We supply bomb disposal teams in the police and the army. They need a remote-controlled wheeled robot with an arm, to inspect, lift and carry away suspect objects while the operator stays under cover.

1. It drives through doorways 850 mm clear, and all its wheels stand on our vans' tail lift, which is 1.6 m long.
2. Ready to drive, it weighs no more than the lift's 300 kg.
3. It drives at 4.8 km/h, climbs a 20 degree ramp with its load and turns on the spot.
4. It clears 100 mm of rubble. Both front wheels still grip when one stands 140 mm above the other.
5. It lifts 30 kg at 1.5 m from its centre, towards any side, on level ground.
6. It reaches 1.9 m from its centre, and picks objects off the floor at 1.5 m.
7. It grips objects up to 140 mm across. Our other tools fix with four M6 screws on a 50 mm circle, and must fit in place of the grip.
8. If power fails, it stands still and keeps hold of its load. A stop button on the vehicle makes drive, arm and accessories dead.
9. The operator works it by radio, or over 150 m of cable where radio is forbidden. He must see the way ahead and the object in the grip.
10. It works for two hours on its own supply, in rain and mud.
11. It takes the spare wheels that our depots stock: 4.80/4.00-8, four studs on a 100 mm circle, centre hole 56.4 mm.
12. We need 20 a year, and the first pair must reach a team for trials before we order the rest.
13. Our maker is a welding and machining shop. There is no money for moulds or casting patterns, and two fitters build each robot with hand tools.
14. This is a premium product: reliability comes before price.

---

**What the loads decide**

1. **Tipping governs more than strength.** A 30 kg load weighs 294 N. I set 230 kg as the design mass. Width and length are capped, so the support under the arm must make good use of both.

**Standing on rough ground**

2. **Six wheels, with the two end axles free to rock.** Four rigid wheels would lift one on the 140 mm step. Four wheels with one rocking axle stand on a triangle. Even at the brief's limits (axles 1,190 mm apart, track 728 mm) no spot in it lies more than 269 mm from every edge, where six wheels in the same space give 310 mm. With three axles at 520 mm spacing and a 610 mm track, the hull stands on both end axles' middles and the middle tyres. That diamond's edges lie 520 × 305 / 603 = 263 mm from the centre.

3. **Size.** The tyres span 1,450 × 732 mm, which leaves 59 mm a side in the doorway for remote steering. Each end axle rocks 15 degrees each way, so its wheels may differ by 610 × sin 15° = 158 mm. Rubber buffers end the travel. A hollow 40 mm trunnion in bronze bushes carries each axle and passes the motor leads.

4. **One gearmotor per wheel.** Chains from one motor a side would have to cross the rocking joints. Six wheels at 60 Nm push with 6 × 60 / 0.205 = 1,756 N. The ramp asks for 290 kg × 9.81 × sin 20° = 973 N. Turning on dry asphalt is harder: with two thirds of the weight on the end axles, it takes about 0.8 × 2,550 N × 2/3 × 0.52 m = 710 Nm. The wheels give 536 Nm rated and 803 Nm at their 90 Nm peak, so turning is a short-time duty.

5. **Axle boxes of 110 × 110 × 3 mm hollow section.** Each holds two opposed gearmotors. A separate aluminium housing with two 6205 bearings is bolted to the gearbox's case and takes the wheel's load, so the gearbox's own shaft and bearings don't.

**Lifting without tipping**

6. **Hydraulic rams for shoulder and elbow.** The load alone puts 294 N × 1.62 m = 476 Nm on the elbow, and the arm's weight adds about 200 Nm. A geared motor for that would ride on the elbow, up to 515 mm out, and use up tipping margin. Both rams stand on the turret instead. Bores are 40 mm, rods 22 mm, working pressure 100 bar.
   - Elbow: 12.6 kN pushing on at least 85 mm gives 1,070 Nm.
   - Shoulder: 8.8 kN pulling on at least 121 mm gives 1,060 Nm. The load asks for 294 N × 2.09 m = 615 Nm at full reach, and the arm about 360 Nm more.

7. **Lower arm: two cranked aluminium legs, 50 × 25 mm, tied by a web.** Their feet stand 370 mm apart to resist slewing, and their tops close to 133 mm round the forearm. The open frame leaves the rams and hoses free, but it twists.

8. **Forearm: a folded 3 mm steel channel, 96 mm wide, closed below by a plate beyond the elbow ram.** Its weakest section is just short of that plate: 294 N × 1.3 m = 382 Nm on about 7.4 cm³ is 52 MPa, and its own weight adds about 20. S235 yields at 235.

9. **Turret on a bought slewing ring.** A worm gearmotor drives its 104 teeth through an 18-tooth pinion. On the ramp the load turns it with 294 × 1.5 × sin 20° = 151 Nm and the arm with about 110 more. The drive gives 300 Nm.

**Holding the object**

10. **Wrist.** A vane actuator inside the forearm's tip gives 200 Nm. The load at the jaws asks for 294 × 0.449 = 132 Nm. A worm gearmotor rolls the gripper.

11. **Jaws.** The roll spindle is itself the jaw cylinder, 32 mm bore with a 12 mm rod, so no ram hangs beside the tool. Its 6.4 kN, on levers of 51 and 188 mm, puts 6,400 / 2 × 51 / 188 = 868 N on each pad. At a friction of 0.5 the two pads hold 868 N. The palm unbolts from four M6 threads on the 50 mm circle, but the rod stays and stands at least 46 mm out of the flange, so other tools go on an adapter that reaches beyond it.

12. **What holds when power fails.** Wheels have spring-applied brakes. Turret and roll have self-locking worms. Rams and wrist have load-holding valves, and the jaws a check valve.

**Power, signals and hoses**

13. **Two 12 V, 55 Ah sealed lead batteries** sit low in the hull, with a fuse on each plus post. The stop button and key drop the contactor, the pump relay and the valve coils. The tether feeds a charger, and its signal pairs end at a line modem. Cameras look ahead, from the forearm and at the jaws.

14. **Cables and hoses.** A slip ring carries power and signals to the turret; oil never crosses it, because pump and tank ride on the turret. Four 6 mm hoses run up the left leg with separate slack at shoulder and elbow; the two for the jaws have more at the wrist.

**Making twenty a year**

- Hull, deck, tank and forearm: laser-cut, folded or sawn steel, welded and powder-coated. Flat blanks and stock sections need no tooling.
- Deck: 8 mm S355. The ring's dowel holes and the slew motor's seat are cut after welding in one set-up, because they set the gear backlash.
- Covers: folded 2 mm 5052 aluminium, light enough to lift off.
- Turret plate, roll housing and palm base: milled 6061 aluminium.
- Legs: bent first, then milled to 22 mm at both ends and bored, so bending errors don't reach the pins.
- Most shafts and pins: turned 42CrMo4. Ram barrels: honed tube with welded caps.
- Gear guard, and the spacers beside the rod eyes and the wrist: acetal.
- Bought: wheels, gearmotors, slewing ring, slip ring, pump, valves, wrist actuator, bearings, seals, cameras and radio.

**Assembly and service**

1. Build wheel drives, rams, control boxes and gripper on the bench.
2. Bolt the drives into the axle boxes and the electrics into the hull.
3. Fit the end axles and lay the hull's cables, then fit the deck with ring, pinion and slew motor.
4. Add batteries, covers, turret plate, lower arm, rams, tank, valves and pump.
5. Pin on the forearm with its shims, then the wrist and gripper.
6. Lay the turret's and the arm's cables and hoses, fit wheels, fill, bleed and test.

Eight screws outside the turret plate release the deck with the turret on it. Latched covers open to the batteries and the motor plugs.

**Check against the brief**

1. Doorway and lift: met, 732 mm wide and 1,450 mm long over the tyres.
2. Mass: to be weighed. My estimate is about 258 kg, inside 300 but 12% over my own 230. The feet that point 5 calls for aren't in it; 300 − 258 = 42 kg remain for them.
3. Speed: met, 62.5 rpm × 1.288 m = 80.5 m/min, which is 4.8 km/h. Ramp: met on thrust; grip and balance to be tested. Turning on asphalt: not shown. With the load it takes 0.8 × 290 × 9.81 × 2/3 × 0.52 = 789 Nm of the 803 Nm peak, and the feet will add to that; the motors' peak torque and heating have to be worked out before release, then tested.
4. Clearance: met, 120 mm. Front wheels: met, 158 mm. A 140 mm step can leave the middle wheels 35 mm clear, and the hull then leans up to about 7 degrees until a tyre or buffer takes it; its balance there with the load has still to be calculated.
5. Lift: missed to the sides. The load takes 30 × (1.5 − 0.263) = 37 kg·m of the 230 × 0.263 = 60 available, and the stretched arm takes most of the rest. I estimate 30 kg within 25 degrees of ahead or astern, and 21 kg all round. The controller stops slewing and reaching out at 80% of the tipping load; that function is to be tested. To lift 30 kg all round, the hull needs feet before release that fold out past the middle tyres by remote control; their reach has to be worked out, and they add mass and must fold away for doorways.
6. Reach: met, 2.13 m to the grip. Floor: met, out to 1.6 m.
7. Grip: met, 163 mm at the narrowest end of the open pads. Other tools: met with an adapter, which comes loose in each robot's box and so isn't in the model. A plain bolt-on would miss: the four threads fit, but a dowel and the jaw rod stand out of the flange, the rod by 46 + 22 = 68 mm at full stroke, and the jaw cylinder's gland must be held in as the palm does. The adapter is turned from 6061 aluminium, 66 mm across and 72 mm long. Its 13 mm bore takes the 12 mm rod and leaves 72 − 68 = 4 mm before the tool, a 5 mm hole takes the dowel, and its foot holds the gland in. The palm's four screws fix it, sunk in 11 mm holes; between these, four M6 threads on the 50 mm circle take the tool. It sets each tool 72 mm further out, at the cost of some payload.
8. Holding and stop: provided on every axis; leakage and stopping to be tested.
9. Radio, 150 m cable and camera views: to be tested.
10. Two hours: to be tested; 1,320 Wh, two thirds usable, allows 440 W on average. Rain and mud: to be tested.
11. Wheels: met, 4.80/4.00-8 on four studs on a 100 mm circle, with a 56 mm hub spigot in the 56.4 mm hole.
12. Twenty a year and an early pair: no part waits for a mould or a pattern; delivery to be tested on the first pair.
13. Shop: met on tooling, with no moulds or patterns; assembly by two fitters with hand tools is to be tested on the first pair.
14. Price: not costed. Reliability: not shown; before release I must work out the lives of gearmotors, bearings, seals and the arm's welds.

Weak spots that I accept: the lower arm winds up by an estimated degree at rated slew torque. The jaws have no position sensor, so the operator judges them by camera.

One that I don't accept: the elbow has no hard stop of its own, and with only the two limit switches that cut the valves, one failure could let the rams break the arm and drop the load. So the controller must also stop the pump when the tilt sensors on lower arm and forearm show the elbow beyond its range; whether the arm then halts before its parts meet is to be tested.

The model still lacks the feet and this pump stop.

design.py (build123d, millimetres) builds the pieces and their assembly, and ends with product, the parts list, where each made piece names the folder of its shop programs. Part 1 of 5:

FILE: design.py
"""Six-wheeled bomb disposal robot: electric wheel drives, rocking end axles and a hydraulic arm on a turret.

x is the robot's right, y forward, z up; the origin lies on the floor under the turret.
"""
import math

from build123d import *


# Running gear
TYRE_D, TYRE_LUGS = 410, 15  # 4.80/4.00-8
RIM_SEAT_D, RIM_FLANGE_D = 203, 230  # 8 inch bead seat
TRACK, WHEELBASE = 610, 520
AXLE_Z = TYRE_D / 2
BOX, BOX_WALL, BOX_LENGTH = 110, 3, 380  # EN 10219 hollow section
BOX_RISE = 20  # the box's middle above the wheel axis
BOX_BOLTS = [(side * x, 35) for side in (-1, 1) for x in (123, 168)]
WALL_BOLTS = [(x, z) for x, _ in BOX_BOLTS for z in (-25, 25)]  # in the wall that faces the hull, which takes the wheel load in its plane
PLUG_PLAY = 0.8  # a side; the bolts draw the gearbox into the corner of those two walls
PLUG = BOX - 2 * BOX_WALL - 2 * PLUG_PLAY
BOX_PORT_D, TRUNNION_BORE = 32, 25  # a motor's 16 mm plug passes beside the other's lead
ROCK_Z, ROCK = AXLE_Z + BOX_RISE, 15  # travel
MAST_D, MAST_WALL, MAST_LENGTH, MAST_X = 35, 3, 120, 45

# Wheel drive, outward from the gearbox's face
DRIVE_FACE_X = 225
SHAFT_D, BEARING_D, BEARING_W = 25, 52, 15  # 6205
SPIGOT, SPACER_L = 3, 17
SEAT_FIT, HUB_PLAY = 0.01, 0.04  # bearing seats k5
BEARING_Z = (SPIGOT, SPIGOT + BEARING_W + SPACER_L)
SEAL_Z = BEARING_Z[1] + BEARING_W
HUB_Z, HUB_FLANGE, HUB_L = SEAL_Z + SPACER_L, 11, 36
HOUSING_PCD, STUD_PCD = 86, 100
GEARMOTOR_FEET = [(side * (y + PLUG_PLAY), x - DRIVE_FACE_X) for x, y in BOX_BOLTS[2:] for side in (-1, 1)]
GEARMOTOR_FLANKS = [(BOX_RISE + z, x - DRIVE_FACE_X) for x, z in WALL_BOLTS[4:]]
KEY_L, DRIVE_KEY_Z, HUB_KEY_Z = 28, -21, 84  # DIN 6885 A
HUB_KEYWAY, PINION_KEYWAY = (8.05, 15.8), (6.05, 11.8)  # DIN 6885, D10: width, floor from the axis

# Hull
FLOOR_Z, SKIN = 130, 3
HULL_HALF, KNEE_Y, END_Y, END_T = 190, 270, 447, 8
TAPER, SLOPE = 14, 30
ROOF_Z, COVER_T, SEAL_T = 400, 2, 2
DECK_Z, DECK_T, DECK_HALF = 391, 8, 170
LEDGE, LEDGE_L = 20, 330
LEDGE_X = HULL_HALF - SKIN - LEDGE / 2
DECK_SCREW_Y = (-155, -130, 130, 155)  # outside the turret plate, so that the deck lifts off with the turret on it
RAIL_T, RAIL_H = 4, 22
FLOOR_PAD, SILL = (20, 50, 8), (10, 12)
PIVOT_PCD, PIVOT_SPAN, TRUNNION_D, PIVOT_BORE = 82, (-56, 10), 40, 46
PIVOT_FLANGE, PIVOT_NOSE_D, TRUNNION_END = (99, 22), 60, -74
PIVOT_GROOVE, GREASE_WAY = 5, (3, 21)  # the grease room between the bushes; a groove along each: width, floor from the axis
STOP_T, STOP_REACH, AXLE_BUFFER, BUFFER_AT, BUFFER_SQUEEZE = 10, 82, (60, 15, 10), (85, 50), 3
VENT_D, VENT_BORE, VENT_H = 40, 32, 9  # 8 cm2 each, EN 62485-2
END_VENT, END_UNIT, END_UNIT_EARS = (100, 23), (-99, -12), 62
AIR_SLOT, AIR_SLOT_AT = (72, 9, 4), (0, 29)  # the high vents, in the panels under the hoods' eaves
DRAIN_D, DRAIN_SQUEEZE, DRAIN_Y = 12, 0.4, 420
BATTERY, BATTERY_Y, TIE_X, TRAY_T = (229, 138, 210), 250, 128, 6  # 12 V 55 Ah
POST_X, POST_Y, POST_H, POST_FUSE = 70, -45, 14, (22, 18)  # the posts face the hull's middle, plus on +x
CLEAT, CLEAT_H, CLEAT_SCREWS = (40, 24, 25), 17, [(-13, 0), (13, 0)]
HOOD_Z, HOOD_Y, HOOD_HALF, HOOD_BEND = 410, (282, 428), (62, 40), 48
PANEL_Y, PANEL_Z, PANEL_T = 386, 372, 4
PANEL_SIDES = [(-52, -10), (52, -10)]
BIG_FLANGE = [(x, y) for x in (-16, 16) for y in (-16, 16)]
SMALL_FLANGE = [(-10, -10), (10, 10)]
STOP_SPOT, KEY_SPOT, INLET_SPOT, EYE_SPOT = (-135, 56), (-116, 20), (134, 44), (0, 152)  # on the rear cover's slope
INLET_SCREWS, EYE_SCREWS = [(x, y) for x in (-24, 24) for y in (-30, 30)], [(-20, 0), (20, 0)]
WING_SCREW = (110, 45)  # along and down a wing of the hood
LATCH_Y, LATCH_SCREWS = 310, [(0, -48), (0, -62)]
AMPLIFIER_EARS, CONTACTOR_EARS, MODULE_EARS, RELAYS_H = 70, 35, 65, 64
AMPLIFIER_H, MOTOR_SOCKETS, SOCKET_H = 46, [(x, 34) for x in (-48, -16, 16, 48)], 14  # reached with the front cover off

# Slewing ring and pinion
MODULE, RING_TEETH, PINION_TEETH, BACKLASH = 3, 104, 18, 0.15
PINION_ANGLE, PINION_H = 227, 21
RING_H, RING_INNER_PCD, RING_OUTER_PCD, SLEW_PCD = 25, 216, 280, 66
SLEW_SPIGOT_D, RING_DOWEL = 40, (8, 16)  # spigot and dowels hold the gears' centres to 0.08
GEAR_GUARD_D, GEAR_GUARD_WALL, GEAR_GUARD_H = (324, 63), 4, 20  # round the ring and the pinion

# Turret, from the middle of its plate's top face
PLATE_D, PLATE_T, PLATE_FLAT = 410, 25, 198
PLATE_NOSE = 226  # the front battery lifts out between it and the trunnion
PLATE_PORT_D, SLIP_RING_D, SLIP_RING_L, SLIP_RING_PCD, SLIP_RING_TOP = 60, 80, 81, 96, 55
TURRET_Z = DECK_Z + RING_H + PLATE_T
SHOULDER = (0, 40, 37)
LUG_T, LUG_SCREWS = 15, (-26, 26)
LUG_GAP, LUG_THROAT, LUG_EAR_T = 27, 26, 10  # each lug is a fork round its leg's foot
JOURNAL_D, JOURNAL_SEAT_D, JOURNAL_FLANGE, JOURNAL_BUSH_L = 30, 34, (42, 2), (16, 12)  # ISO 3547 flanged bushes, outer and inner
JOURNAL_L, SHOULDER_SHANK, SHOULDER_STUD = (21, 13), 32, 12.5  # pin's head and sleeve
CLEVIS_H, CLEVIS_W, CLEVIS_FOOT, CLEVIS_SCREWS = 43, 41, 20, [(0, -14), (0, 14)]
DOWEL, LUG_DOWELS, CLEVIS_DOWELS = (8, 20), (-9, 9), [(-13, 0), (13, 0)]
DOWEL_HOLE = DOWEL[1] / 2 + 1
SHOULDER_RAM_FOOT, ELBOW_RAM_FOOT = (10, -176, CLEVIS_H), (0, 150, CLEVIS_H)
TANK, TANK_AT, TANK_WALL, TANK_PLATE = (110, 200, 126), (-95, 120), 3, 4
TANK_SCREWS = [(-65, 10), (-65, 70), (65, -70), (65, -20)]
FILLER_AT = (-28, 72)
HOSE_BLOCK, HOSE_BLOCK_AT, HOSE_WAYS = (106, 25), (0, -74), (-43, -10, 23)  # on the tank's lid, where the arm's hoses begin
RIM_CLIP_ANGLE, RIM_CLIP_Z, HOSE_CLIP_REACH = 266, -9, 14
COUPLING_AT, COUPLING_RISE, COUPLING_L = (-158, -98, 56), 25, 72
PUMP_AT, PUMP_SCREWS = (3, 62), [(x, y) for x in (-40, 40) for y in (-46, 46)]
PUMP_FACE, PUMP_HEAD, PUMP_PAD_T, PUMP_PORT_D = (104, 116, 8), 25, 10, 40
PUMP_PORTS = (-22, -48)  # pressure and return, on elbows beside the head
GASKET_T, GASKET_SQUEEZED = 1.5, 1.25
VALVES_AT, VALVE_SCREWS, MANIFOLD = (110, 145), [(-55, -42), (55, -42), (-40, 62), (40, 62)], (96, 106, 56)
REAR_PORTS, FRONT_PORTS = [(x, z) for z in (16, 42) for x in (-36, -12, 12, 36)], [(-12, 29), (12, 29)]
NIPPLE_L = 14  # ISO 228 G1/8 hose nipples, 14 across flats
CASE, CASE_AT, CASE_PLATE, CASE_EARS = (100, 130, 100), (110, -50), 4, [(0, -73), (0, 73)]
CASE_PORTS = [(x, y) for x in (-44, 44) for y in (-59, 59)]
GLAND_SPOTS = [(x, y) for x in (-20, 20) for y in (-38, 0, 38)] + [(0, 19)]  # one for each cable
CASE_VENTS, CASE_TOP = [(-9, 45), (3, 29)], CASE_PLATE + CASE[2] + 2 * GASKET_SQUEEZED
BOARD, BOARD_HOLES, STANDOFF_L = (88, 104, 1.6), [(x, y) for x in (-39, 39) for y in (-47, 47)], 10

# Lower arm, from the shoulder pin
ARM_L = 650
LEG_W, LEG_T, LEG_END = 50, 25, 24
LEG_FOOT_X, LEG_TOP_X, LEG_KNEE, LEG_BEND, LEG_R = 185, 66.5, 240, 21, 165
LEG_PAD_T, LEG_PAD_L, LEG_PAD_R, SHIM_T = 22, (27, 64), 8, 1.5  # both ends are milled after bending; the long pad carries a limit switch
WEB_Z, WEB_T, WEB_BOLT_Z = (235, 490), 4, (265, 362, 460)
TIE_HOLE_Z = (310, 472)
GUARD, GUARD_WALL, GUARD_SCREWS = (45, 40, 165), 3, [(14, -72), (14, 72)]
BRANCH_WAY = (0.5, -0.7, 0.5)
PIN_D, PIN_PLAY, BUSH_D, PIN_STUD = 20, 0.05, 24, 21
PIVOT_PIN_FLATS, RAM_PIN_FLATS = (24, 4), (21, 8)  # for the spanner: across, high
ELBOW_PIN_HALF, ELBOW_PIN_END, RAM_PIN_HEAD = 112, 133, 30
ELBOW_RANGE, RUN_ON = (-80, 30), 2  # the limit switches trip early by the valves' run-on
LIMIT_R, LIMIT_WINDOW, LIMIT_SWITCH, LIMIT_SCREWS = 39, (16, 24, 2), (17, 28, 5.5), [(-4.5, -14), (4.5, -14)]  # under the elbow pin
SENSOR, SENSOR_FOOT, SENSOR_SCREWS = (40, 22, 12), 4, [(-14, 0), (14, 0)]

# Rams, from the foot's pin
RAM_D, RAM_BORE, ROD_D = 60, 40, 22  # ISO 3320
RAM_CLOSED, RAM_STROKE = 489, 330
EYE_T, FOOT_EYE_L, ROD_EYE_L, CAP_T, ROD_NUT_H = 20, 22, 46, 8, 8
FOOT_EYE_D, CLEVIS_EAR_R, CAP_BEVEL = 42, 19, 4  # bevel for the barrel's weld
PISTON_Z, PISTON_L, PORT_H, PORT_SEAT, SPOT_FACE_D = 34, 30, 11, 27.5, 23
G_QUARTER, G_EIGHTH = (13.16, 1.337), (9.73, 0.907)  # ISO 228 and ISO 7: diameter, pitch
PORT_SEAL, BANJO_BLOCK, PIPE_H = (13.7, 20.6, 2), (22, 14), 7  # G1/4 bonded seal
GLAND_Z, GLAND_L = PISTON_Z + PISTON_L + RAM_STROKE, 33
BARREL_Z, PORT_Z, GLAND_SCREW_Z = (30, GLAND_Z + GLAND_L), (45, GLAND_Z + 2), GLAND_Z + 26
GLAND_SCREW_ANGLES = [30 + 60 * k for k in range(6)]
GLAND_SEAT_D, MOUTH_D, MOUTH_Z = 43, 50, GLAND_Z + 19  # the bore opens in steps, so that no seal passes over a cross hole
PISTON_GUIDE_Z, PISTON_SEAL_Z, GLAND_SEAL_Z, WIPER = 15, 23, 13, (30, 4)
GUIDE_GROOVE, PISTON_GROOVE, GLAND_GROOVE, ROD_GROOVE = (37, 4.15), (29, 4.15), (38, 4.15), (28, 5)  # diameter, width
ROD_NECKS = (PISTON_Z + PISTON_L, RAM_CLOSED - ROD_EYE_L - ROD_NUT_H - 3)
ROD_ENDS, ROD_PLAY, ROD_RELIEF = (ROD_NECKS[0] - 19, ROD_NECKS[1] + 31), 0.1, (13.7, 3)  # play before plating
PISTON_HOLE, EYE_HOLE = 23.8, 26  # blind, so that no oil passes along the thread and the bush has its whole seat
WORKING_BAR, RELIEF_BAR = 100, 120
HOLDING_PORTS, HOLDING_BLOCK, LOAD_SENSOR, BANJO_STUD = [(-14, 14), (-38, 14)], (26, 22), (0, 34, 42), 9
PIPE_D, PIPE_Z = 8, (90, GLAND_Z - 8)
OIL_WAY_D, OIL_WAY_Z = 4, (43, GLAND_Z + 4)

# Forearm, from the elbow pin
FOREARM_L, FOREARM_W, FOREARM_H, FOREARM_TAIL = 1170, 96, 70, 36
RAM_PIN = (0, 185, -12)
BOSS_D, BOSS_L, BOSS_X = 36, 25, 53.5
BELLY_Y, BELLY_Z, BELLY_PORT, BELLY_PORT_D = (340, 1085), -33, (14, 973), 12
PEG_AT, PEG_L, SPARE_HOLE = (828, 0), 30, (543, 0)
MOUNT_SCREWS = [(375, -22), (652, 0), *[(mount + y, z) for mount in (670, 905) for y, z in ((-18, -22), (0, -10), (18, -22))]]
COWL_Y, DUCT_Y, COWL_Z, DUCT_Z, COWL_T = (-40, 400), (401, 1040), 72, 62, 1.5
SKIRT_Z, SKIRT_SCREW_Z, DUCT_SHOULDER = 19, 25, 22
COWL_SCREW_Y = [54 + 87 * k for k in range(4)]
DUCT_SCREW_Y = [445 + 87 * k for k in range(5)]
OUTLET_Y, OUTLET_SCREWS = 935, (-44, 44)
CONDUIT_AT, TIP_POST, COWL_POST = (14, 51), (-30, 1125), (380, 50)
FOREARM_SENSOR = (-20, 140)  # under the cowl
DROP_Y = 760  # where the leads drop from the duct into the channel
DROP_AT, DROP_SLOT, DUCT_PORT_D = (16, DROP_Y + 4), (24, 64, 10), 14
RADIO, RADIO_Y, RADIO_TOP = (92, 126, 48), 28, 12
RADIO_SCREWS = [(x, y) for x in (-39, 39) for y in (-56, 56)]
RADIO_SOCKET_AT, RADIO_SOCKET_SCREWS = (12, 20), [(x, y) for x in (-13, 13) for y in (-13, 13)]
BEACON_AT, BEACON_H, BEACON_THREAD = (0, 22), 44, (68, 6)
ANTENNA_AT, ANTENNA_LEAN, ANTENNA_FOOT = (32, -39), 8, 26
PAN_Y, PAN_SCREWS, PAN_H, TILT_H = 266, [(x, y) for x in (-26, 26) for y in (-26, 26)], 26, 54
CRADLE_HALF, CRADLE_H, CAMERA_SCREWS = 30, 62, [(0, -48), (0, 48)]
SHELF_T, SHELF_SCREW_Y, TILT_PEG = 8, (-30, 30), 14
HEAD_PLUG_AT, HEAD_PLUG_RISE = (42, 14, 10), 45  # the camera cable's angle plug lies under the right cheek's swing and points up and back
HEAD_PLUG_D, HEAD_BOOT_D, HEAD_BOOT_L = 18, 14, 20
KNOB_X, KNOB_Y, HOLDER_Y, REST_Y, RING_Y, JAW_CAMERA_Y = -38, 222, 680, 835, 955, 1025
BELLY_FITTINGS, BELLY_SCREWS = [(KNOB_X, KNOB_Y), (0, REST_Y), (0, RING_Y)], [(x, y) for x in (-28, 28) for y in (HOLDER_Y, JAW_CAMERA_Y)]
BELLY_CLIP = (-36, 380)
KNOB_OFFSET, KNOB_H = 11, 57  # the knob hangs outboard of its stud, clear of the elbow ram's barrel
JAW_LENS, JAW_LENS_DIP = (-8, 23, 40), 50
ACTUATOR_D, ROTOR_D, ACTUATOR_SCREWS = 80, 40, [(y, z) for y in (-23, 23) for z in (-18, 18)]
ACTUATOR_TAIL = 54  # to its holding valve's ports
SQUARE, SQUARE_FIT, ROTOR_SQUARE, ROTOR_PLAY = 22, 0.05, 25, 0.06  # the wrist shaft is tight in the cheeks and slides in the rotor
SQUARE_LEAD, SQUARE_EDGE, CHEEK_LEAD = 1, 1.5, 0.5  # chamfers

# Wrist and gripper, along the tool from the wrist axis
CHEEK_X, CHEEK_T, CHEEK_W, CHEEK_Z = 57, 8, 72, (-55, 205)
ROLL_Z = (135, 205)
CHEEK_SCREWS, CHEEK_DOWEL = [(y, z) for y in (-20, 20) for z in (160, 192)], (0, 176)
ROLL_SCREWS = [(x, y) for x in (-37, 37) for y in (-28, 28)]
ROLL_BEARING_Z, ROLL_BEARING, ROLL_SPACER_L = (138, 183), (40, 62, 12), 33  # 7908
CHECK_VALVE_AT = (34, 170)
GEARBOX_Z, ROLL_KEY_Z = 90, 114
FLANGE_Z, FLANGE_D, FLANGE_PCD = 220, 66, 50  # bolt circle of ISO 9409-1-50-4-M6
JAW_BORE, JAW_ROD_D, JAW_FLOOR_Z = 32, 12, 147  # the spindle is the jaws' cylinder
JAW_PISTON_Z, JAW_PISTON_L, JAW_GLAND_Z, JAW_GLAND_RIM = 160, 12, 205, (36, 2)
JAW_PISTON_GROOVE, JAW_GLAND_GROOVE, JAW_ROD_GROOVE, JAW_SEAL_Z = (24.5, 3.15), (28.7, 2.5), (17, 2.5), 6
QUILL_D, QUILL_SEAL_Z, QUILL_HOLE, CROSS_HOLE = 8, 174, 33, (3, 31)  # the union's inner pipe slides in the piston and feeds its rod side
STEM_D, STEM_STUD, STEM_SEAL_T = 24, 12, 1.5
SPINDLE_TAIL, UNION_D, UNION_L, UNION_PORTS = 10, 40, 46, [(90, -21), (45, -37)]  # angle and z of the ports that open and shut
PALM_GAP, PALM_T, PALM_Z = 20.4, 6, (232, 325)
PALM_SCREWS = [(x, z) for z in (239, 315) for x in (-20, 20)]
FINGER_X, FINGER_Z, FINGER_L, FINGER_T, FINGER_LEVER, NOSE_D = 68, 274, 256, 20, 51, 14
FINGER_BACK = ((15, -22), (44, FINGER_L))
FINGER_HOLES, FINGER_BACK_HOLES = [(-6, 66), (34, 240)], (97, 117, 233, 253)  # for jaw attachments
PAD, PAD_X, PAD_Z, TIP_PAD_L, TOOL_POINT_Z = (20, 76, 5), 55, 462, 26, 449
JAW_SHUT = 14  # the fingers' swing at which the tip pads lie flat on each other
JAW_STROKE = (-12.4, 9)  # shut, with 0.6 of stroke in hand, and 200 open
JAW_NECK, JAW_STUD = JAW_GLAND_Z - JAW_STROKE[1] - JAW_PISTON_Z, [FINGER_Z + z - JAW_PISTON_Z for z in (-15, 5)]  # from the piston's back

# The arm's four hoses
# Their bows over the shoulder, from the manifold's three ways and from the coupling: x and y on the turret, and the height above the floor
# The coupling's hose is tied to the left nipple in passing, so that the leg can't fold it onto the coupling
SHOULDER_BOWS = ([(-147, -22, 625), (-150, -33, 704), (-146, 34, 728), (-135, 105, 719)],
                 [(-105, -15, 627), (-94, 13, 658), (-85, 104, 637), (-120, 136, 667)],
                 [(-81, -18, 618), (-131, -23, 686), (-124, 28, 716), (-111, 88, 711)],
                 [(-159, 12, 556), (-152, 22, 588), (-152, 9, 648), (-151, 20, 705), (-149, 104, 717)])
HOSE_LAYERS, ELBOW_WRAP, ELBOW_SIDESTEP = (20, 27), 67, 12  # radii and degrees round the elbow pin; their step to the left, clear of both rams
SAG_R, SAG_SLOPE = 45, 70  # their sag between the forearm's walls
WRIST_TIE, WRIST_LOOP = (44, 58), [(22, 170), (100, -15), (25, -220), (60, 15)]  # y and z on the wrist; the bends back from there: radius, degrees

SLEW, LEAN, FOREARM_RISE, WRIST_DROP, PAN, TILT = 5, 22, 1, 77, 35, 10

# Materials
S235, S355, C45, ALLOY = "mild steel S235", "structural steel S355", "steel C45", "alloy steel 42CrMo4"
AL5052, AL6061, AL7075, BRONZE, STAINLESS = "aluminium 5052-H32", "aluminium 6061-T6", "aluminium 7075-T6", "phosphor bronze", "stainless steel 304"
AL6063, IRON, ACETAL, NBR, EPDM = "aluminium 6063-T6", "ductile iron", "acetal (POM)", "rubber NBR", "rubber EPDM"

# Standard parts
CLEAR = {3: 3.4, 4: 4.5, 5: 5.5, 6: 6.6, 8: 9, 10: 11, 12: 13.5}  # ISO 273
CAP_HEAD = {3: (5.5, 2.5), 4: (7, 3), 5: (8.5, 4), 6: (10, 5), 8: (13, 6), 10: (16, 8), 12: (18, 10)}  # ISO 4762: head, key
BUTTON_HEAD = {3: (5.7, 1.65, 2), 4: (7.6, 2.2, 2.5), 5: (9.5, 2.75, 3), 6: (10.5, 3.3, 4), 8: (14, 4.4, 5)}  # ISO 7380: head, height, key
SUNK_HEAD = 2.24  # ISO 10642: head over thread
INSERT_NUT = {3: (2.4, 4), 5: (4.7, 6.2), 6: (5.2, 7), 10: (8.4, 11.4), 16: (10.5, 16), 20: (14, 20)}  # hexagon, whole height
FLATS = {3: 5.5, 5: 8, 6: 10, 8: 13, 10: 16, 16: 24, 20: 30}  # ISO 272

STANDING, HANGING = (Align.CENTER, Align.CENTER, Align.MIN), (Align.CENTER, Align.CENTER, Align.MAX)
SIDES = (-1, 1)


def sin(degrees):
    return math.sin(math.radians(degrees))


def cos(degrees):
    return math.cos(math.radians(degrees))


def tan(degrees):
    return math.tan(math.radians(degrees))


def circle_of(d, count, start=0):
    return [(d / 2 * cos(start + 360 * k / count), d / 2 * sin(start + 360 * k / count)) for k in range(count)]


def shifted(spots, by):
    return [(x + by[0], y + by[1]) for x, y in spots]


def symmetric(half):
    """The right half of an outline, and its mirror image."""
    return [*half, *[(-p[0], *p[1:]) for p in reversed(half) if p[0]]]


def at_x(x):
    return Plane.YZ.offset(x)


def at_y(y):
    return Plane.XZ.offset(-y)


def at_z(z):
    return Plane.XY.offset(z)


def radial(angle, r, z):
    """The plane that touches a round piece and looks away from its axis."""
    return Plane((r * cos(angle), r * sin(angle), z), (-sin(angle), cos(angle), 0), (cos(angle), sin(angle), 0))


# Features


def outline(corners, plane=Plane.XY):
    """A sketch through corners (x, y), or (x, y, radius) where they are rounded."""
    with BuildSketch(plane) as sketch:
        Polygon(*[corner[:2] for corner in corners], align=None)
        for x, y, radius in (corner for corner in corners if len(corner) > 2):
            fillet(sketch.vertices().sort_by_distance((x, y, 0))[0], radius)
    return sketch.sketch


def oblong(width, height, radius=0, plane=Plane.XY, at=(0, 0)):
    with BuildSketch(plane) as sketch:
        with Locations(at):
            if radius:
                RectangleRounded(width, height, radius)
            else:
                Rectangle(width, height)
    return sketch.sketch


def discs(d, plane=Plane.XY, spots=((0, 0),)):
    with BuildSketch(plane) as sketch:
        with Locations(*spots):
            Circle(d / 2)
    return sketch.sketch


def hexagon(flats, plane=Plane.XY):
    with BuildSketch(plane) as sketch:
        RegularPolygon(flats / 2, 6, major_radius=False)
    return sketch.sketch


def keyseat(width, length, floor, z):
    """The floor of a keyseat on the +x side of a shaft."""
    with BuildSketch(at_x(floor)) as sketch:
        with Locations((0, z)):
            SlotOverall(length, width, rotation=90)
    return sketch.sketch


def stepped(start, outside, inside=(), lead=0.5):
    """Half section of a turned piece. Steps are (diameter, z where it ends), with a chamfer of their own as a third number."""
    def flank(steps, way):
        points, z = [], start
        for k, (d, end, *own) in enumerate(steps):
            before, after = (min(own[0] if own else lead, max(way * (d - steps[j][0]) / 2, 0) if 0 <= j < len(steps) else d) for j in (k - 1, k + 1))
            points += [(d / 2 - way * before, z), (d / 2, z + before), (d / 2, end - after), (d / 2 - way * after, end)]
            z = end
        return [p for k, p in enumerate(points) if not k or math.dist(p, points[k - 1]) > 1e-6]

    bore = flank(inside, -1) if inside else [(0, start), (0, outside[-1][1])]
    return outline(flank(outside, 1) + bore[::-1], Plane.XZ)


def gear(teeth, plane=Plane.XY):
    """Involute spur teeth of 20 degrees, one of them on +x."""
    pitch = MODULE * teeth / 2
    base, root, tip = pitch * cos(20), pitch - 1.25 * MODULE, pitch + MODULE
    foot = max(base, root)

    def spot(tooth, side, r):
        roll = math.acos(base / max(r, foot))
        half = (math.pi * MODULE / 2 - BACKLASH) / (2 * pitch) + tan(20) - math.radians(20) - math.tan(roll) + roll
        angle = 2 * math.pi * tooth / teeth + side * half
        return r * math.cos(angle), r * math.sin(angle)

    edges = []
    for k in range(teeth):
        for side in SIDES:
            edges.append(Edge.make_three_point_arc(*(spot(k, side, r) for r in (foot, pitch, tip))))
            if foot > root:
                edges.append(Edge.make_line(spot(k, side, root), spot(k, side, foot)))
        edges += [Edge.make_line(spot(k, -1, tip), spot(k, 1, tip)), Edge.make_line(spot(k, 1, root), spot(k + 1, -1, root))]
    return plane * Face(Wire(edges))


def drill(face, spots, d, depth):
    """Holes into a face; a negative depth goes the way that the plane looks."""
    with Locations(face), Locations(*spots):
        Cylinder(d / 2, abs(depth), align=HANGING if depth > 0 else STANDING, mode=Mode.SUBTRACT)


def countersink(face, spots, thread, depth):
    with Locations(face), Locations(*spots):
        CounterSinkHole(CLEAR[thread] / 2, SUNK_HEAD * thread / 2, depth, 90)


def groove(size, z, land):
    """Turns a groove (diameter of its floor, width) into a bore or shaft of the diameter land."""
    d, width = size
    revolve(oblong(abs(land - d), width, plane=Plane.XZ, at=(land / 2, z)), Axis.Z, mode=Mode.SUBTRACT)


def nipples(face, spots=((0, 0),)):
    """Hose nipples on a face of a bought unit."""
    for spot in spots:
        seat = face.shift_origin(face.from_local_coords(spot))
        extrude(hexagon(14, seat.offset(-2)), 7)
        extrude(discs(9.7, seat), NIPPLE_L)


def bend_axis(face, a, b, angle, t):
    start, end = face.from_local_coords(a), face.from_local_coords(b)
    return Axis(start + face.z_dir * (2 * t if angle > 0 else -t), (end - start) * math.copysign(1, angle))


def flange_plane(face, a, b, angle, t):
    """Where the flange lies that is bent from the edge a to b: x along the edge, y away from the bend."""
    axis, start = bend_axis(face, a, b, angle, t), face.from_local_coords(a)
    swing = Axis((0, 0, 0), axis.direction)
    return Plane(axis.position + (start - axis.position).rotate(swing, abs(angle)), face.from_local_coords(b) - start, face.z_dir.rotate(swing, abs(angle)))


def bend(face, a, b, angle, t):
    """Adds a bend of inside radius t to the sheet that lies on face, right of its edge a to b; gives the flange's plane."""
    start, end = face.from_local_coords(a), face.from_local_coords(b)
    edge_face = Face(Wire.make_polygon([start, end, end + face.z_dir * t, start + face.z_dir * t]))
    add(Solid.revolve(edge_face, abs(angle), bend_axis(face, a, b, angle, t)))
    return flange_plane(face, a, b, angle, t)


def flange(face, a, b, angle, t, height):
    """A bend and a square flange."""
    length = math.dist(a, b)
    plane = bend(face, a, b, angle, t)
    extrude(oblong(length, height, plane=plane, at=(length / 2, height / 2)), t)
    return plane


# Places


def point(frame, *local):
    return list((frame * Pos(*local)).position)


def way(frame, *local):
    return list((frame * Pos(*local)).position - frame.position)


def ram_between(foot, head):
    """The place of a ram that stands on the turret at foot and reaches to head, and its length."""
    reach = (TURRET.inverse() * head).position - Vector(foot)
    return TURRET * Pos(foot) * Rot(-math.degrees(math.atan2(reach.Y, reach.Z)), 0, 0), reach.length


def hull_half(y):
    return HULL_HALF - max(abs(y) - KNEE_Y, 0) * tan(TAPER)


def roof(y, under=0):
    """The height of the covers' slope, or of a layer under it."""
    return ROOF_Z - (y - KNEE_Y) * tan(SLOPE) - under / cos(SLOPE)


def leg_x(z):
    return min(max(LEG_FOOT_X - (z - LEG_KNEE) * tan(LEG_BEND), LEG_TOP_X), LEG_FOOT_X)


def latch_place(side):
    outward, upward = Vector(side * cos(TAPER), sin(TAPER), 0), Vector(0, sin(SLOPE), cos(SLOPE))
    return Plane((side * hull_half(LATCH_Y), LATCH_Y, roof(LATCH_Y)), upward.cross(outward), outward).location


FLIP, FORWARD, BACKWARD = Rot(180, 0, 0), Rot(-90, 0, 0), Rot(90, 0, 0)  # z turned to -z, +y and -y
OUT = {side: Plane((0, 0, 0), (0, side, 0), (side, 0, 0)).location for side in SIDES}  # z turned to either side, y up
ENDS = FRONT, REAR = Rot(0, 0, 0), Rot(0, 0, 180)
STATIONS = [Pos(side * DRIVE_FACE_X, y, AXLE_Z) * OUT[side] for y in (WHEELBASE, 0, -WHEELBASE) for side in SIDES]
BOXES = [end * Pos(0, y + PLUG_PLAY, ROCK_Z) for end, y in ((FRONT, WHEELBASE), (REAR, 0), (REAR, WHEELBASE))]
PIVOTS = [end * Pos(0, END_Y, ROCK_Z) * FORWARD for end in ENDS]
GREASE_POINT = radial(-90, PIVOT_FLANGE[0] / 2, sum(PIVOT_SPAN) / 2)
END_PLATES = [end * Pos(0, END_Y, ROCK_Z) * BACKWARD for end in ENDS]
MODEM, CHARGER = [plate * Pos(*END_UNIT, END_T) * Rot(0, 0, 90) for plate in END_PLATES]
STOP_DROP = BOX / 2 - BUFFER_SQUEEZE + AXLE_BUFFER[1]
STOP_WING = Plane(Rot(0, ROCK, 0) * Pos(0, 0, -STOP_DROP - STOP_T))
BUFFER_SEATS = [Rot(0, side * ROCK, 0) * Pos(side * BUFFER_AT[0], BUFFER_AT[1], -STOP_DROP) for side in SIDES]
FLOOR = Pos(0, 0, FLOOR_Z + SKIN)
BATTERIES = [end * FLOOR * Pos(0, BATTERY_Y) for end in ENDS]
CLEATS = [Pos(POST_X, 0, DECK_Z - DECK_T) * FLIP, BATTERIES[1] * Pos(POST_X, 0, BATTERY[2] + TRAY_T)]
ON_PADS = FLOOR * Pos(0, 0, FLOOR_PAD[2])
AMPLIFIERS = [ON_PADS * Pos(side * 86, 114) for side in SIDES]
CONTACTOR, PUMP_FUSE, MODULES = ON_PADS * Pos(-110, -90), ON_PADS * Pos(-110, -144), [end * ON_PADS * Pos(0, 362) for end in ENDS]
RELAYS = ON_PADS * Pos(-95, -413)
FLOOR_UNITS = ((AMPLIFIERS, AMPLIFIER_EARS), ([CONTACTOR, PUMP_FUSE, RELAYS], CONTACTOR_EARS), (MODULES, MODULE_EARS))
FLOOR_SCREWS = [tuple(point(unit, side * ears, 0)[:2]) for units, ears in FLOOR_UNITS for unit in units for side in SIDES]
COVER_TOP = at_z(ROOF_Z - COVER_T)
COVER_KNEE = KNEE_Y - 2 * COVER_T * tan(SLOPE / 2)
KNEE_EDGE = ((4 - HULL_HALF, COVER_KNEE), (HULL_HALF - 4, COVER_KNEE))
COVER_SLOPE = flange_plane(COVER_TOP, *KNEE_EDGE, -SLOPE, COVER_T)
REAR_SLOPE = REAR * COVER_SLOPE.offset(COVER_T).location
HOOD_EDGE = ((-HOOD_HALF[0], HOOD_Y[0]), (-HOOD_HALF[1], HOOD_Y[1]))
WING = flange_plane(at_z(HOOD_Z), *HOOD_EDGE, -HOOD_BEND, COVER_T)
WING_SPOT = WING.from_local_coords((*WING_SCREW, COVER_T))
WING_SEATS = [Plane((side * WING_SPOT.X, WING_SPOT.Y, WING_SPOT.Z), z_dir=(side * WING.z_dir.X, WING.z_dir.Y, WING.z_dir.Z)).location for side in SIDES]
PANELS = [end * Pos(0, PANEL_Y, PANEL_Z) * Rot(0, 0, 180) * BACKWARD for end in ENDS]
LATCHES = [end * latch_place(side) for end in ENDS for side in SIDES]
PINION_AT = circle_of(MODULE * (RING_TEETH + PINION_TEETH), 1, PINION_ANGLE)[0]
SLEW_SCREWS = circle_of(SLEW_PCD, 3, PINION_ANGLE)
GEAR_GUARD_SCREWS = [circle_of(GEAR_GUARD_D[0] + 14, 1, angle)[0] for angle in (45, 135, 208, 315)]
SLEW_DRIVE = Pos(*PINION_AT, DECK_Z - DECK_T)
PINION = Pos(*PINION_AT, DECK_Z + 1) * Rot(0, 0, PINION_ANGLE + 180 + (180 + (PINION_ANGLE - SLEW) * RING_TEETH) / PINION_TEETH)
TURRET = Rot(0, 0, SLEW) * Pos(0, 0, TURRET_Z)
TANK_FOOT = TURRET * Pos(*TANK_AT, TANK_PLATE)
HOSE_MANIFOLD = TANK_FOOT * Pos(*HOSE_BLOCK_AT, TANK[2] + TANK_PLATE + HOSE_BLOCK[1] / 2)
RIM_CLIP = radial(RIM_CLIP_ANGLE, PLATE_D / 2, RIM_CLIP_Z).location
PUMP_PAD = TANK_FOOT * Pos(PUMP_AT[0], -TANK[1] / 2, PUMP_AT[1]) * BACKWARD
PUMP = PUMP_PAD * Pos(0, 0, PUMP_PAD_T + GASKET_SQUEEZED)
COUPLING = TURRET * Pos(COUPLING_AT) * Rot(COUPLING_RISE - 90, 0, 0)
PUMP_ELBOWS = [Plane((PUMP_FACE[0] / 2 + 9, y, PUMP_HEAD / 2), (0, 1, 0), (1, 0, -1)).offset(8) for y in PUMP_PORTS]
CASES = [ON_PADS * Pos(50, -114) * Rot(0, 0, 90), TURRET * Pos(CASE_AT)]
ARM = TURRET * Pos(SHOULDER) * Rot(-LEAN, 0, 0)
LEGS = [ARM * turn * Pos(LEG_FOOT_X, 0) for turn in (REAR, FRONT)]
LUGS, SHOULDER_PINS = ([frame * OUT[side] * Pos(0, 0, LEG_FOOT_X) for side in SIDES] for frame in (TURRET * Pos(SHOULDER), ARM))
LIMIT_SEAT = Pos(LEG_TOP_X - LEG_FOOT_X - LEG_PAD_T / 2, 0, ARM_L - LIMIT_R) * OUT[-1]
LIMITS = [leg * LIMIT_SEAT for leg in LEGS]
WEB_FRONT = LEG_W / 2 + WEB_T + 3
GUARD_PLACE = Pos(42 - leg_x(WEB_BOLT_Z[1]), LEG_W / 2, WEB_BOLT_Z[1]) * Rot(0, LEG_BEND, 0) * BACKWARD
CLIP = ARM * Pos(leg_x(WEB_BOLT_Z[1]), -LEG_W / 2, WEB_BOLT_Z[1]) * Rot(0, -LEG_BEND, 0) * BACKWARD
BRANCH = CLIP * Pos(-27, 0, 4) * Rot(0, 25, 0)
BRANCH_END = BRANCH * Plane((0, 28 + 66 * cos(45), 66 * sin(45)), z_dir=BRANCH_WAY).offset(50).location
FOREARM = ARM * Pos(0, 0, ARM_L) * Rot(LEAN + FOREARM_RISE, 0, 0)
RAMS, RAM_LENGTHS = zip(ram_between(SHOULDER_RAM_FOOT, FOREARM), ram_between(ELBOW_RAM_FOOT, FOREARM * Pos(RAM_PIN)))
BARRELS = [RAMS[0] * Rot(0, 0, -60), RAMS[1] * Rot(0, 0, 100)]  # the ports lie on a barrel's +x
RODS = [ram * Pos(0, 0, length - RAM_CLOSED) for ram, length in zip(RAMS, RAM_LENGTHS)]
PORTS = [barrel * Pos(PORT_SEAT, 0, z) * OUT[1] for barrel in BARRELS for z in PORT_Z]
PORT_BLOCKS = [port * Pos(0, 0, PORT_H + PORT_SEAL[2]) for port in PORTS]
HOLDING_VALVES, BANJOS = PORT_BLOCKS[0::2], PORT_BLOCKS[1::2]
HOLDING_SIDE = radial(180, HOLDING_BLOCK[0] / 2, 0)
PIVOT_PINS = [ram * OUT[-1] * Pos(0, 0, CLEVIS_W / 2) for ram in RAMS]
BOSSES = [FOREARM * Pos(at) * OUT[side] * Pos(0, 0, BOSS_X - BOSS_L) for at in ((0, 0, 0), RAM_PIN) for side in SIDES]
BELLY = FOREARM * Pos(0, 0, BELLY_Z) * Rot(0, 180, 0)
DUCT_PORT = Pos((DUCT_SHOULDER - FOREARM_W) / 2 - COWL_T, OUTLET_Y, DUCT_Z - DUCT_SHOULDER / 2) * Rot(0, -45, 0) * Pos(0, 0, -COWL_T)
RADIO_FOOT = FOREARM * Pos(0, RADIO_Y, COWL_Z)
PAN_FOOT = FOREARM * Pos(0, PAN_Y, COWL_Z)
HEAD = PAN_FOOT * Pos(0, 0, PAN_H) * Rot(0, 0, PAN)
HEAD_PLUG = Pos(HEAD_PLUG_AT) * Rot(90 - HEAD_PLUG_RISE, 0, 0)
CRADLE = HEAD * Pos(0, 0, TILT_H) * Rot(-TILT, 0, 0)
TIP = FOREARM * Pos(0, FOREARM_L)
WRIST = TIP * Rot(-WRIST_DROP - 90, 0, 0)
JAWS = [WRIST, WRIST * Rot(0, 0, 180)]
FINGERS = [jaw * Pos(FINGER_X, 0, FINGER_Z) * BACKWARD for jaw in JAWS]
FINGER_INNER = PAD_X + PAD[2] - FINGER_X
FINGER_KNEE = (FINGER_X + FINGER_INNER * cos(JAW_SHUT) - PAD[2]) / sin(JAW_SHUT)
TIP_SEAT = Pos(FINGER_INNER, FINGER_KNEE) * Rot(0, 0, -JAW_SHUT) * Pos(0, TIP_PAD_L / 2) * Rot(0, -90, 0)
DECK_SENSOR, LEG_SENSOR, CHEEK_SENSOR = Pos(135, -40) * Rot(0, 0, 90) * FLIP, Pos(-LEG_T / 2, 0, 190) * OUT[-1], Pos(0, 56) * FLIP
SENSORS = [Pos(0, 0, DECK_Z - DECK_T) * DECK_SENSOR, LEGS[0] * LEG_SENSOR, FOREARM * Pos(*FOREARM_SENSOR, FOREARM_H / 2), WRIST * Pos(-CHEEK_X, 0) * OUT[-1] * CHEEK_SENSOR]


# Hull


def make_floor():
    inner = END_Y - END_T
    with BuildPart() as floor:
        extrude(outline(symmetric([(hull_half(y), y) for y in (-inner, -KNEE_Y, KNEE_Y, inner)])), SKIN)
        drill(at_z(SKIN), [(0, side * DRAIN_Y) for side in SIDES], DRAIN_D, SKIN)
    return floor.part


def make_floor_pad():
    with BuildPart() as pad:
        extrude(oblong(*FLOOR_PAD[:2]), FLOOR_PAD[2])
        Hole(6 / 2)
    return pad.part


def make_hull_side():
    face, rim = at_x(HULL_HALF - SKIN), COVER_T + SEAL_T
    setback = 2 * SKIN * tan(TAPER / 2)
    knee, low, top, seat = KNEE_Y - setback, FLOOR_Z + SKIN, roof(KNEE_Y + setback, rim), DECK_Z - DECK_T
    quarter = (END_Y - END_T - KNEE_Y) / cos(TAPER) - setback
    with BuildPart() as side:
        extrude(outline([(0, low), (knee, low), (knee, top), (knee - 2, ROOF_Z - rim), (DECK_HALF + 1, ROOF_Z - rim), (DECK_HALF + 1, seat), (0, seat)], face), SKIN)
        plane = bend(face, (knee, top), (knee, low), -TAPER, SKIN)
        extrude(outline([(0, 0), (top - low, 0), (top - low, quarter), (top - roof(END_Y - END_T, rim), quarter)], plane), SKIN)
        drill(latch_place(1), LATCH_SCREWS, 3, SKIN)
        mirror(about=Plane.XZ)
        extrude(oblong(BOX + 2 * PLUG_PLAY, BOX + 0.6, 2 * BOX_WALL, face, (0, ROCK_Z + 0.3)), SKIN, mode=Mode.SUBTRACT)
    return side.part


def make_end_plate():
    low, half = FLOOR_Z - ROCK_Z, hull_half(END_Y - END_T - 1)
    outer, inner = (roof(y, COVER_T + SEAL_T) - ROCK_Z for y in (END_Y, END_Y - END_T))
    with BuildPart() as plate:
        extrude(outline(symmetric([(100, low - 10), (110, low), (half, low, 1), (half, inner)])), END_T)
        extrude(outline([(outer, 0), (inner, 0), (inner, END_T)], Plane.YZ), half, both=True, mode=Mode.SUBTRACT)  # bevel under the cover's seal
        Hole((PIVOT_NOSE_D + 0.3) / 2)
        drill(at_z(END_T), circle_of(PIVOT_PCD, 4, 45), CLEAR[8], END_T)
        drill(at_z(END_T), [END_VENT], VENT_D + 0.5, END_T)
        drill(at_z(END_T), shifted(circle_of(2 * END_UNIT_EARS, 2, 90), END_UNIT), 6, END_T)
    return plate.part


def make_stop_bar():  # folded like a roof, so that the axle box lands flat on either buffer
    ridge, tip = (STOP_DROP + 2 * STOP_T) * tan(ROCK), BUFFER_AT[0] + AXLE_BUFFER[0] / 2 + 2
    with BuildPart() as bar:
        extrude(outline([(ridge, 0), (tip, 0), (tip, STOP_REACH, 20), (ridge, STOP_REACH)], STOP_WING), STOP_T)
        mirror(about=Plane.YZ)
        bend(STOP_WING, (ridge, 0), (ridge, STOP_REACH), -2 * ROCK, STOP_T)
        for seat in BUFFER_SEATS:
            drill(seat, [(0, 0)], AXLE_BUFFER[2], STOP_T)
    return bar.part


def make_ledge():
    with BuildPart() as ledge:
        extrude(oblong(LEDGE, LEDGE, plane=Plane.XZ), LEDGE_L / 2, both=True)
        drill(at_z(LEDGE / 2), [(0, y) for y in DECK_SCREW_Y], 8, LEDGE)
    return ledge.part


def make_battery_tray():
    with BuildPart() as tray:
        extrude(oblong(2 * TIE_X + 20, BATTERY[1] + 18, 6), TRAY_T)
        extrude(oblong(BATTERY[0] + 1, BATTERY[1] + 1, 4), TRAY_T, mode=Mode.SUBTRACT)
        drill(at_z(TRAY_T), circle_of(2 * TIE_X, 2), 6, TRAY_T)
    return tray.part


def make_battery_bar():
    with BuildPart() as bar:
        extrude(oblong(2 * TIE_X + 20, 25, 6), TRAY_T)
        drill(at_z(TRAY_T), circle_of(2 * TIE_X, 2), CLEAR[6], TRAY_T)
        drill(at_z(TRAY_T), shifted(CLEAT_SCREWS, (POST_X, 0)), 5, TRAY_T)
    return bar.part


def make_deck():
    with BuildPart() as deck:
        extrude(oblong(2 * HULL_HALF, 2 * DECK_HALF, 2), DECK_T)
        Hole(SLIP_RING_D / 2 + 0.5)
        top = at_z(DECK_T)
        drill(top, circle_of(SLIP_RING_PCD, 4, 45), 5, DECK_T)
        drill(top, [(side * LEDGE_X, y) for side in SIDES for y in DECK_SCREW_Y], CLEAR[8], DECK_T)
        drill(top, circle_of(RING_INNER_PCD, 12, 15), CLEAR[10], DECK_T)
        drill(top, [PINION_AT], SLEW_SPIGOT_D, DECK_T)
        drill(top, circle_of(RING_INNER_PCD, 2), RING_DOWEL[0], DECK_T)
        drill(top, shifted(CLEAT_SCREWS, (POST_X, 0)), 5, DECK_T)
        drill(top, GEAR_GUARD_SCREWS, 4, DECK_T)
        drill(DECK_SENSOR, SENSOR_SCREWS, 4, DECK_T)
        countersink(top, shifted(SLEW_SCREWS, PINION_AT), 6, DECK_T)
    return deck.part


def make_deck_sill():  # carries the cover's seal across the hull
    with BuildPart() as sill:
        extrude(oblong(*SILL, plane=Plane.YZ), HULL_HALF - SKIN - 0.5, both=True)
    return sill.part


def make_deck_rail():
    with BuildPart() as rail:
        extrude(outline(symmetric([(DECK_HALF - 2, 0), (DECK_HALF - 22, RAIL_H, 4)])), RAIL_T)
    return rail.part

def make_front_cover():
    t, slope = COVER_T, COVER_SLOPE
    length = (END_Y + 5 - KNEE_Y) / cos(SLOPE) - 2 * t * (tan(SLOPE / 2) + tan(45 - SLOPE / 2))
    upper, lower = [(hull_half(KNEE_Y + s * cos(SLOPE)) + 0.8, s) for s in (6, length - 6)]
    skirt, lip = math.dist(upper, lower), lower[0] - 4
    with BuildPart() as cover:
        extrude(outline([(0, DECK_HALF + 2), (HULL_HALF, DECK_HALF + 2), (HULL_HALF, COVER_KNEE - 5), KNEE_EDGE[1], (0, COVER_KNEE)], COVER_TOP), t)
        plane = bend(COVER_TOP, (HULL_HALF, COVER_KNEE - 5), (HULL_HALF, DECK_HALF + 2), -90, t)
        run = COVER_KNEE - DECK_HALF - 7
        extrude(outline([(0, 0), (run, 0), (run, 30, 6), (4, 30, 2)], plane), t)
        bend(COVER_TOP, (0, COVER_KNEE), KNEE_EDGE[1], -SLOPE, t)
        slope = slope.shift_origin(slope.from_local_coords((KNEE_EDGE[1][0], 0)))
        extrude(outline([(0, 0), (KNEE_EDGE[1][0], 0), upper, lower, (lip, length), (0, length)], slope), t)
        plane = bend(slope, lower, upper, -math.degrees(math.acos(sin(SLOPE) * sin(TAPER))), t)
        extrude(outline([(0, 0), (skirt, 0), (skirt - 4, 30, 2), (0, 14, 2)], plane), t)
        flange(slope, (0, length), (lip, length), SLOPE - 90, t, 11)
        extrude(outline([(0, 24), (52, 24, 6), (76, 122, 6), (0, 122)], slope), t, mode=Mode.SUBTRACT)  # under the hood
        mirror(about=Plane.YZ)
    return cover.part


def on_slope(spot):
    return spot[0] + KNEE_EDGE[1][0], spot[1]


def make_rear_cover():
    face = COVER_SLOPE.offset(COVER_T)
    with BuildPart() as cover:
        add(make_front_cover())
        drill(face, [on_slope(spot) for spot in (STOP_SPOT, KEY_SPOT, INLET_SPOT)], 22.5, COVER_T)  # IEC 60947-5-1 D22
        drill(face, shifted(INLET_SCREWS, on_slope(INLET_SPOT)) + shifted(EYE_SCREWS, on_slope(EYE_SPOT)), CLEAR[3], COVER_T)
    return cover.part


def make_tether_eye():
    with BuildPart() as eye:
        extrude(outline(symmetric([(26, -6, 3), (26, 7)])), COVER_T)
        drill(at_z(COVER_T), EYE_SCREWS, CLEAR[3], COVER_T)
        tongue = bend(Plane.XY, (-26, 7), (26, 7), SLOPE, COVER_T)
        extrude(outline([(0, 0), (52, 0), (52, 24, 20), (0, 24, 20)], tongue), COVER_T)
        extrude(oblong(20, 8, 3, tongue, (26, 13)), COVER_T, mode=Mode.SUBTRACT)
    return eye.part


def make_hood():
    top, t, length = at_z(HOOD_Z), COVER_T, math.dist(*HOOD_EDGE)

    def down_to_cover(along):
        start = WING.from_local_coords((along, 0))
        return (roof(start.Y) + 0.2 - start.Z) / (WING.y_dir.Z + WING.y_dir.Y * tan(SLOPE))

    with BuildPart() as hood:
        extrude(outline([(0, HOOD_Y[0]), *HOOD_EDGE, (0, HOOD_Y[1])], top), t)
        bend(top, *HOOD_EDGE, -HOOD_BEND, t)
        extrude(outline([(0, 0), (length, 0), (length - 44, down_to_cover(length - 44)), (0, down_to_cover(0))], WING), t)
        mirror(about=Plane.YZ)
        for seat in WING_SEATS:
            drill(seat, [(0, 0)], CLEAR[3], t)
    return hood.part


def hood_section(y):
    """The inside of the hood, for a plate whose outer face stands at y."""
    def under_wing(z):
        return WING.z_dir.dot(Vector(0, y, z) - WING.origin) / WING.z_dir.X - 0.1, z - PANEL_Z

    foot = roof(y - PANEL_T)
    return outline(symmetric([(under_wing(foot + 0.5)[0], foot - PANEL_Z), under_wing(foot + 0.5), (*under_wing(HOOD_Z - 0.1), 3)]), at_z(-PANEL_T))


def make_hood_back():  # seal-welded all round, it turns the rain on the slope aside
    with BuildPart() as back:
        extrude(hood_section(HOOD_Y[0] + PANEL_T), PANEL_T)
    return back.part


def make_hood_panel():
    with BuildPart() as panel:
        extrude(hood_section(PANEL_Y), PANEL_T)
        Hole(28.5 / 2)
        drill(Plane.XY, PANEL_SIDES, 16.5, PANEL_T)
        drill(Plane.XY, BIG_FLANGE + [spot for side in PANEL_SIDES for spot in shifted(SMALL_FLANGE, side)], 3, PANEL_T)
        extrude(oblong(*AIR_SLOT, at=AIR_SLOT_AT), -PANEL_T, mode=Mode.SUBTRACT)
    return panel.part


# Axles and wheel drives


def make_axle_box():
    with BuildPart() as box:
        with BuildSketch(Plane.YZ):
            RectangleRounded(BOX, BOX, 2 * BOX_WALL)
            RectangleRounded(BOX - 2 * BOX_WALL, BOX - 2 * BOX_WALL, BOX_WALL, mode=Mode.SUBTRACT)
        extrude(amount=BOX_LENGTH / 2, both=True)
        drill(at_z(BOX / 2), BOX_BOLTS, CLEAR[10], BOX_WALL)
        drill(at_y(-BOX / 2), [(0, 0)], BOX_PORT_D, BOX_WALL)
        drill(at_y(-BOX / 2), WALL_BOLTS, CLEAR[8], BOX_WALL)
    return box.part


def make_mast_socket():
    return make_tube(MAST_D - 2 * MAST_WALL, MAST_D, MAST_LENGTH)


def make_trunnion():
    inner, outer, wall = PIVOT_SPAN[0] - 3.2, PIVOT_SPAN[1] + 3, WHEELBASE + PLUG_PLAY - BOX / 2 - END_Y
    with BuildPart() as trunnion:
        revolve(stepped(TRUNNION_END, [(35, inner, 1), (TRUNNION_D - 0.1, outer), (90, wall), (BOX_PORT_D - 0.2, wall + BOX_WALL)], [(TRUNNION_BORE, wall + BOX_WALL)]), Axis.Z)
    return trunnion.part


def make_pivot_housing():
    d, thick = PIVOT_FLANGE
    with BuildPart() as housing:
        revolve(stepped(PIVOT_SPAN[0], [(64, -END_T - thick), (d, -END_T), (PIVOT_NOSE_D, PIVOT_SPAN[1])], [(PIVOT_BORE, PIVOT_SPAN[1])]), Axis.Z)
        drill(at_z(-END_T), circle_of(PIVOT_PCD, 4, 45), 8, thick)
        drill(GREASE_POINT, [(0, 0)], 6, 10)
        drill(GREASE_POINT, [(0, 0)], GREASE_WAY[0], d / 2)
    return housing.part


def make_pivot_bush():
    width, floor = GREASE_WAY
    length = (PIVOT_SPAN[1] - PIVOT_SPAN[0] - PIVOT_GROOVE) / 2
    with BuildPart() as bush:
        revolve(stepped(-length, [(PIVOT_BORE + 0.08, 0), (56, 3)], [(TRUNNION_D, 3)]), Axis.Z)
        extrude(oblong(floor, width, at=(floor / 2, 0)), length, both=True, mode=Mode.SUBTRACT)
    return bush.part


def make_spacer(bore, d, length):
    with BuildPart() as spacer:
        revolve(stepped(0, [(d, length)], [(bore, length)], lead=0.4), Axis.Z)
    return spacer.part


def make_thrust_washer():
    return make_tube(35.5, 56, 3)


def make_bearing_housing():
    with BuildPart() as housing:
        revolve(stepped(0, [(104, 8), (66, SEAL_Z + 9)], [(BEARING_D, SEAL_Z), (45, SEAL_Z + 9)]), Axis.Z)
        drill(at_z(8), circle_of(HOUSING_PCD, 4, 45), CLEAR[8], 8)
    return housing.part


def make_shaft_sleeve():
    return make_spacer(SHAFT_D + 0.1, 32, SPACER_L)


def make_bearing_spacer():
    return make_spacer(45, BEARING_D - 0.2, SPACER_L)


def make_wheel_shaft():
    with BuildPart() as shaft:
        revolve(stepped(-40, [(19.96, -1), (31, SPIGOT), (SHAFT_D + SEAT_FIT, SEAL_Z), (SHAFT_D - HUB_PLAY, HUB_Z + HUB_L - 2), (20, HUB_Z + HUB_L + 25, 1.5)]), Axis.Z)
        extrude(keyseat(6, KEY_L, 6.5, DRIVE_KEY_Z), 6, mode=Mode.SUBTRACT)
        extrude(keyseat(8, KEY_L, 8.5, HUB_KEY_Z), 6, mode=Mode.SUBTRACT)
    return shaft.part


def make_hub():
    width, floor = HUB_KEYWAY
    with BuildPart() as hub:
        revolve(stepped(0, [(119, HUB_FLANGE), (56, HUB_L, 1)], [(SHAFT_D, HUB_L)]), Axis.Z)
        extrude(oblong(floor, width, at=(floor / 2, 0)), HUB_L, mode=Mode.SUBTRACT)
        drill(at_z(HUB_FLANGE), circle_of(STUD_PCD, 4, 45), 10, HUB_FLANGE)
    return hub.part


# Turret


def make_pinion():
    width, floor = PINION_KEYWAY
    with BuildPart() as pinion:
        extrude(gear(PINION_TEETH), PINION_H)
        with Locations(at_z(PINION_H)):
            CounterBoreHole(18 / 2, 28 / 2, 4)
        extrude(oblong(floor, width, at=(floor / 2, 0)), PINION_H, mode=Mode.SUBTRACT)
    return pinion.part


def make_gear_guard():
    with BuildPart() as guard:
        with BuildSketch():
            add(discs(15, spots=GEAR_GUARD_SCREWS))
            for wall, mode in ((GEAR_GUARD_WALL, Mode.ADD), (0, Mode.SUBTRACT)):
                for d, spot in zip(GEAR_GUARD_D, ((0, 0), PINION_AT)):
                    with Locations(spot):
                        Circle(d / 2 + wall, mode=mode)
        extrude(amount=GEAR_GUARD_H)
        drill(at_z(GEAR_GUARD_H), GEAR_GUARD_SCREWS, CLEAR[4], GEAR_GUARD_H)
    return guard.part


def make_turret_plate():
    ring = circle_of(RING_OUTER_PCD, 12, 15)
    clevises = shifted(CLEVIS_SCREWS, SHOULDER_RAM_FOOT) + shifted(CLEVIS_SCREWS, ELBOW_RAM_FOOT)
    with BuildPart() as plate:
        with BuildSketch(at_z(-PLATE_T)):
            Circle(PLATE_D / 2)
            Rectangle(2 * PLATE_FLAT, PLATE_D, mode=Mode.INTERSECT)
            add(outline(symmetric([(PLATE_FLAT, 0), (PLATE_FLAT, 90, 10), (170, 125, 20), (170, PLATE_NOSE, 12)])))
        extrude(amount=PLATE_T)
        Hole(PLATE_PORT_D / 2)
        drill(Plane.XY, ring, CLEAR[10], PLATE_T)
        drill(Plane.XY, ring, 18, 11)
        drill(Plane.XY, clevises, CLEAR[12], PLATE_T)
        drill(at_z(-PLATE_T), clevises, 20, -13)
        drill(Plane.XY, shifted(CLEVIS_DOWELS, SHOULDER_RAM_FOOT) + shifted(CLEVIS_DOWELS, ELBOW_RAM_FOOT), DOWEL[0], DOWEL_HOLE)
        drill(Plane.XY, shifted(TANK_SCREWS, TANK_AT) + shifted(VALVE_SCREWS, VALVES_AT) + shifted(CASE_EARS, CASE_AT), 6, PLATE_T)
        drill(RIM_CLIP, [(0, 0)], 5, 13)
        for side in SIDES:
            drill(at_x(side * PLATE_FLAT), [(SHOULDER[1] + y, -PLATE_T / 2) for y in LUG_SCREWS], 10, side * 27)
            drill(at_x(side * PLATE_FLAT), [(SHOULDER[1] + y, -PLATE_T / 2) for y in LUG_DOWELS], DOWEL[0], side * DOWEL_HOLE)
    return plate.part


def make_shoulder_lug():
    foot, seat, inner = -SHOULDER[2] - PLATE_T, PLATE_FLAT - LEG_FOOT_X, -LUG_GAP / 2 - LUG_EAR_T
    screws = [(y, foot + PLATE_T / 2) for y in LUG_SCREWS]
    with BuildPart() as lug:
        extrude(outline(symmetric([(42, foot, 2), (42, -SHOULDER[2], 10), (22, 24, 20)]), at_z(inner)), seat + LUG_T - inner)
        extrude(oblong(100, 2 * PLATE_T + 1, plane=at_z(inner), at=(0, foot)), seat - inner, mode=Mode.SUBTRACT)  # it reaches over the plate
        extrude(oblong(100, 2 * LUG_THROAT), LUG_GAP / 2, both=True, mode=Mode.SUBTRACT)
        Hole(JOURNAL_SEAT_D / 2)
        drill(at_z(seat + LUG_T), screws, CLEAR[10], LUG_T)
        drill(at_z(seat + LUG_T), screws, 18, 6)
        drill(at_z(seat), [(y, foot + PLATE_T / 2) for y in LUG_DOWELS], DOWEL[0], -DOWEL_HOLE)
    return lug.part


def make_clevis():
    half, rise = 25, CLEVIS_H - CLEVIS_FOOT
    lean = math.acos(CLEVIS_EAR_R / math.hypot(half, rise)) - math.atan2(rise, half)
    ear = (0, CLEVIS_H + CLEVIS_EAR_R / math.sin(lean), CLEVIS_EAR_R)  # round about the pin
    with BuildPart() as clevis:
        extrude(outline(symmetric([(half, 0), (half, CLEVIS_FOOT), ear]), Plane.YZ), CLEVIS_W / 2, both=True)
        extrude(oblong(EYE_T + 1, 60, plane=at_z(CLEVIS_FOOT)), 50, mode=Mode.SUBTRACT)
        drill(at_x(CLEVIS_W / 2), [(0, CLEVIS_H)], PIN_D, CLEVIS_W)
        drill(at_z(CLEVIS_FOOT), CLEVIS_SCREWS, 12, CLEVIS_FOOT)
        drill(Plane.XY, CLEVIS_DOWELS, DOWEL[0], -DOWEL_HOLE)
    return clevis.part


def make_pin(start, steps, flats):
    d, top = steps[-1][:2]
    with BuildPart() as pin:
        revolve(stepped(start, steps), Axis.Z)
        drill(at_z(top), [(0, 0)], 8, 10)  # for the extractor
        for side in SIDES:
            extrude(oblong(d, 4, plane=at_z(top), at=(0, side * (flats[0] / 2 + 2))), -flats[1], mode=Mode.SUBTRACT)
    return pin.part
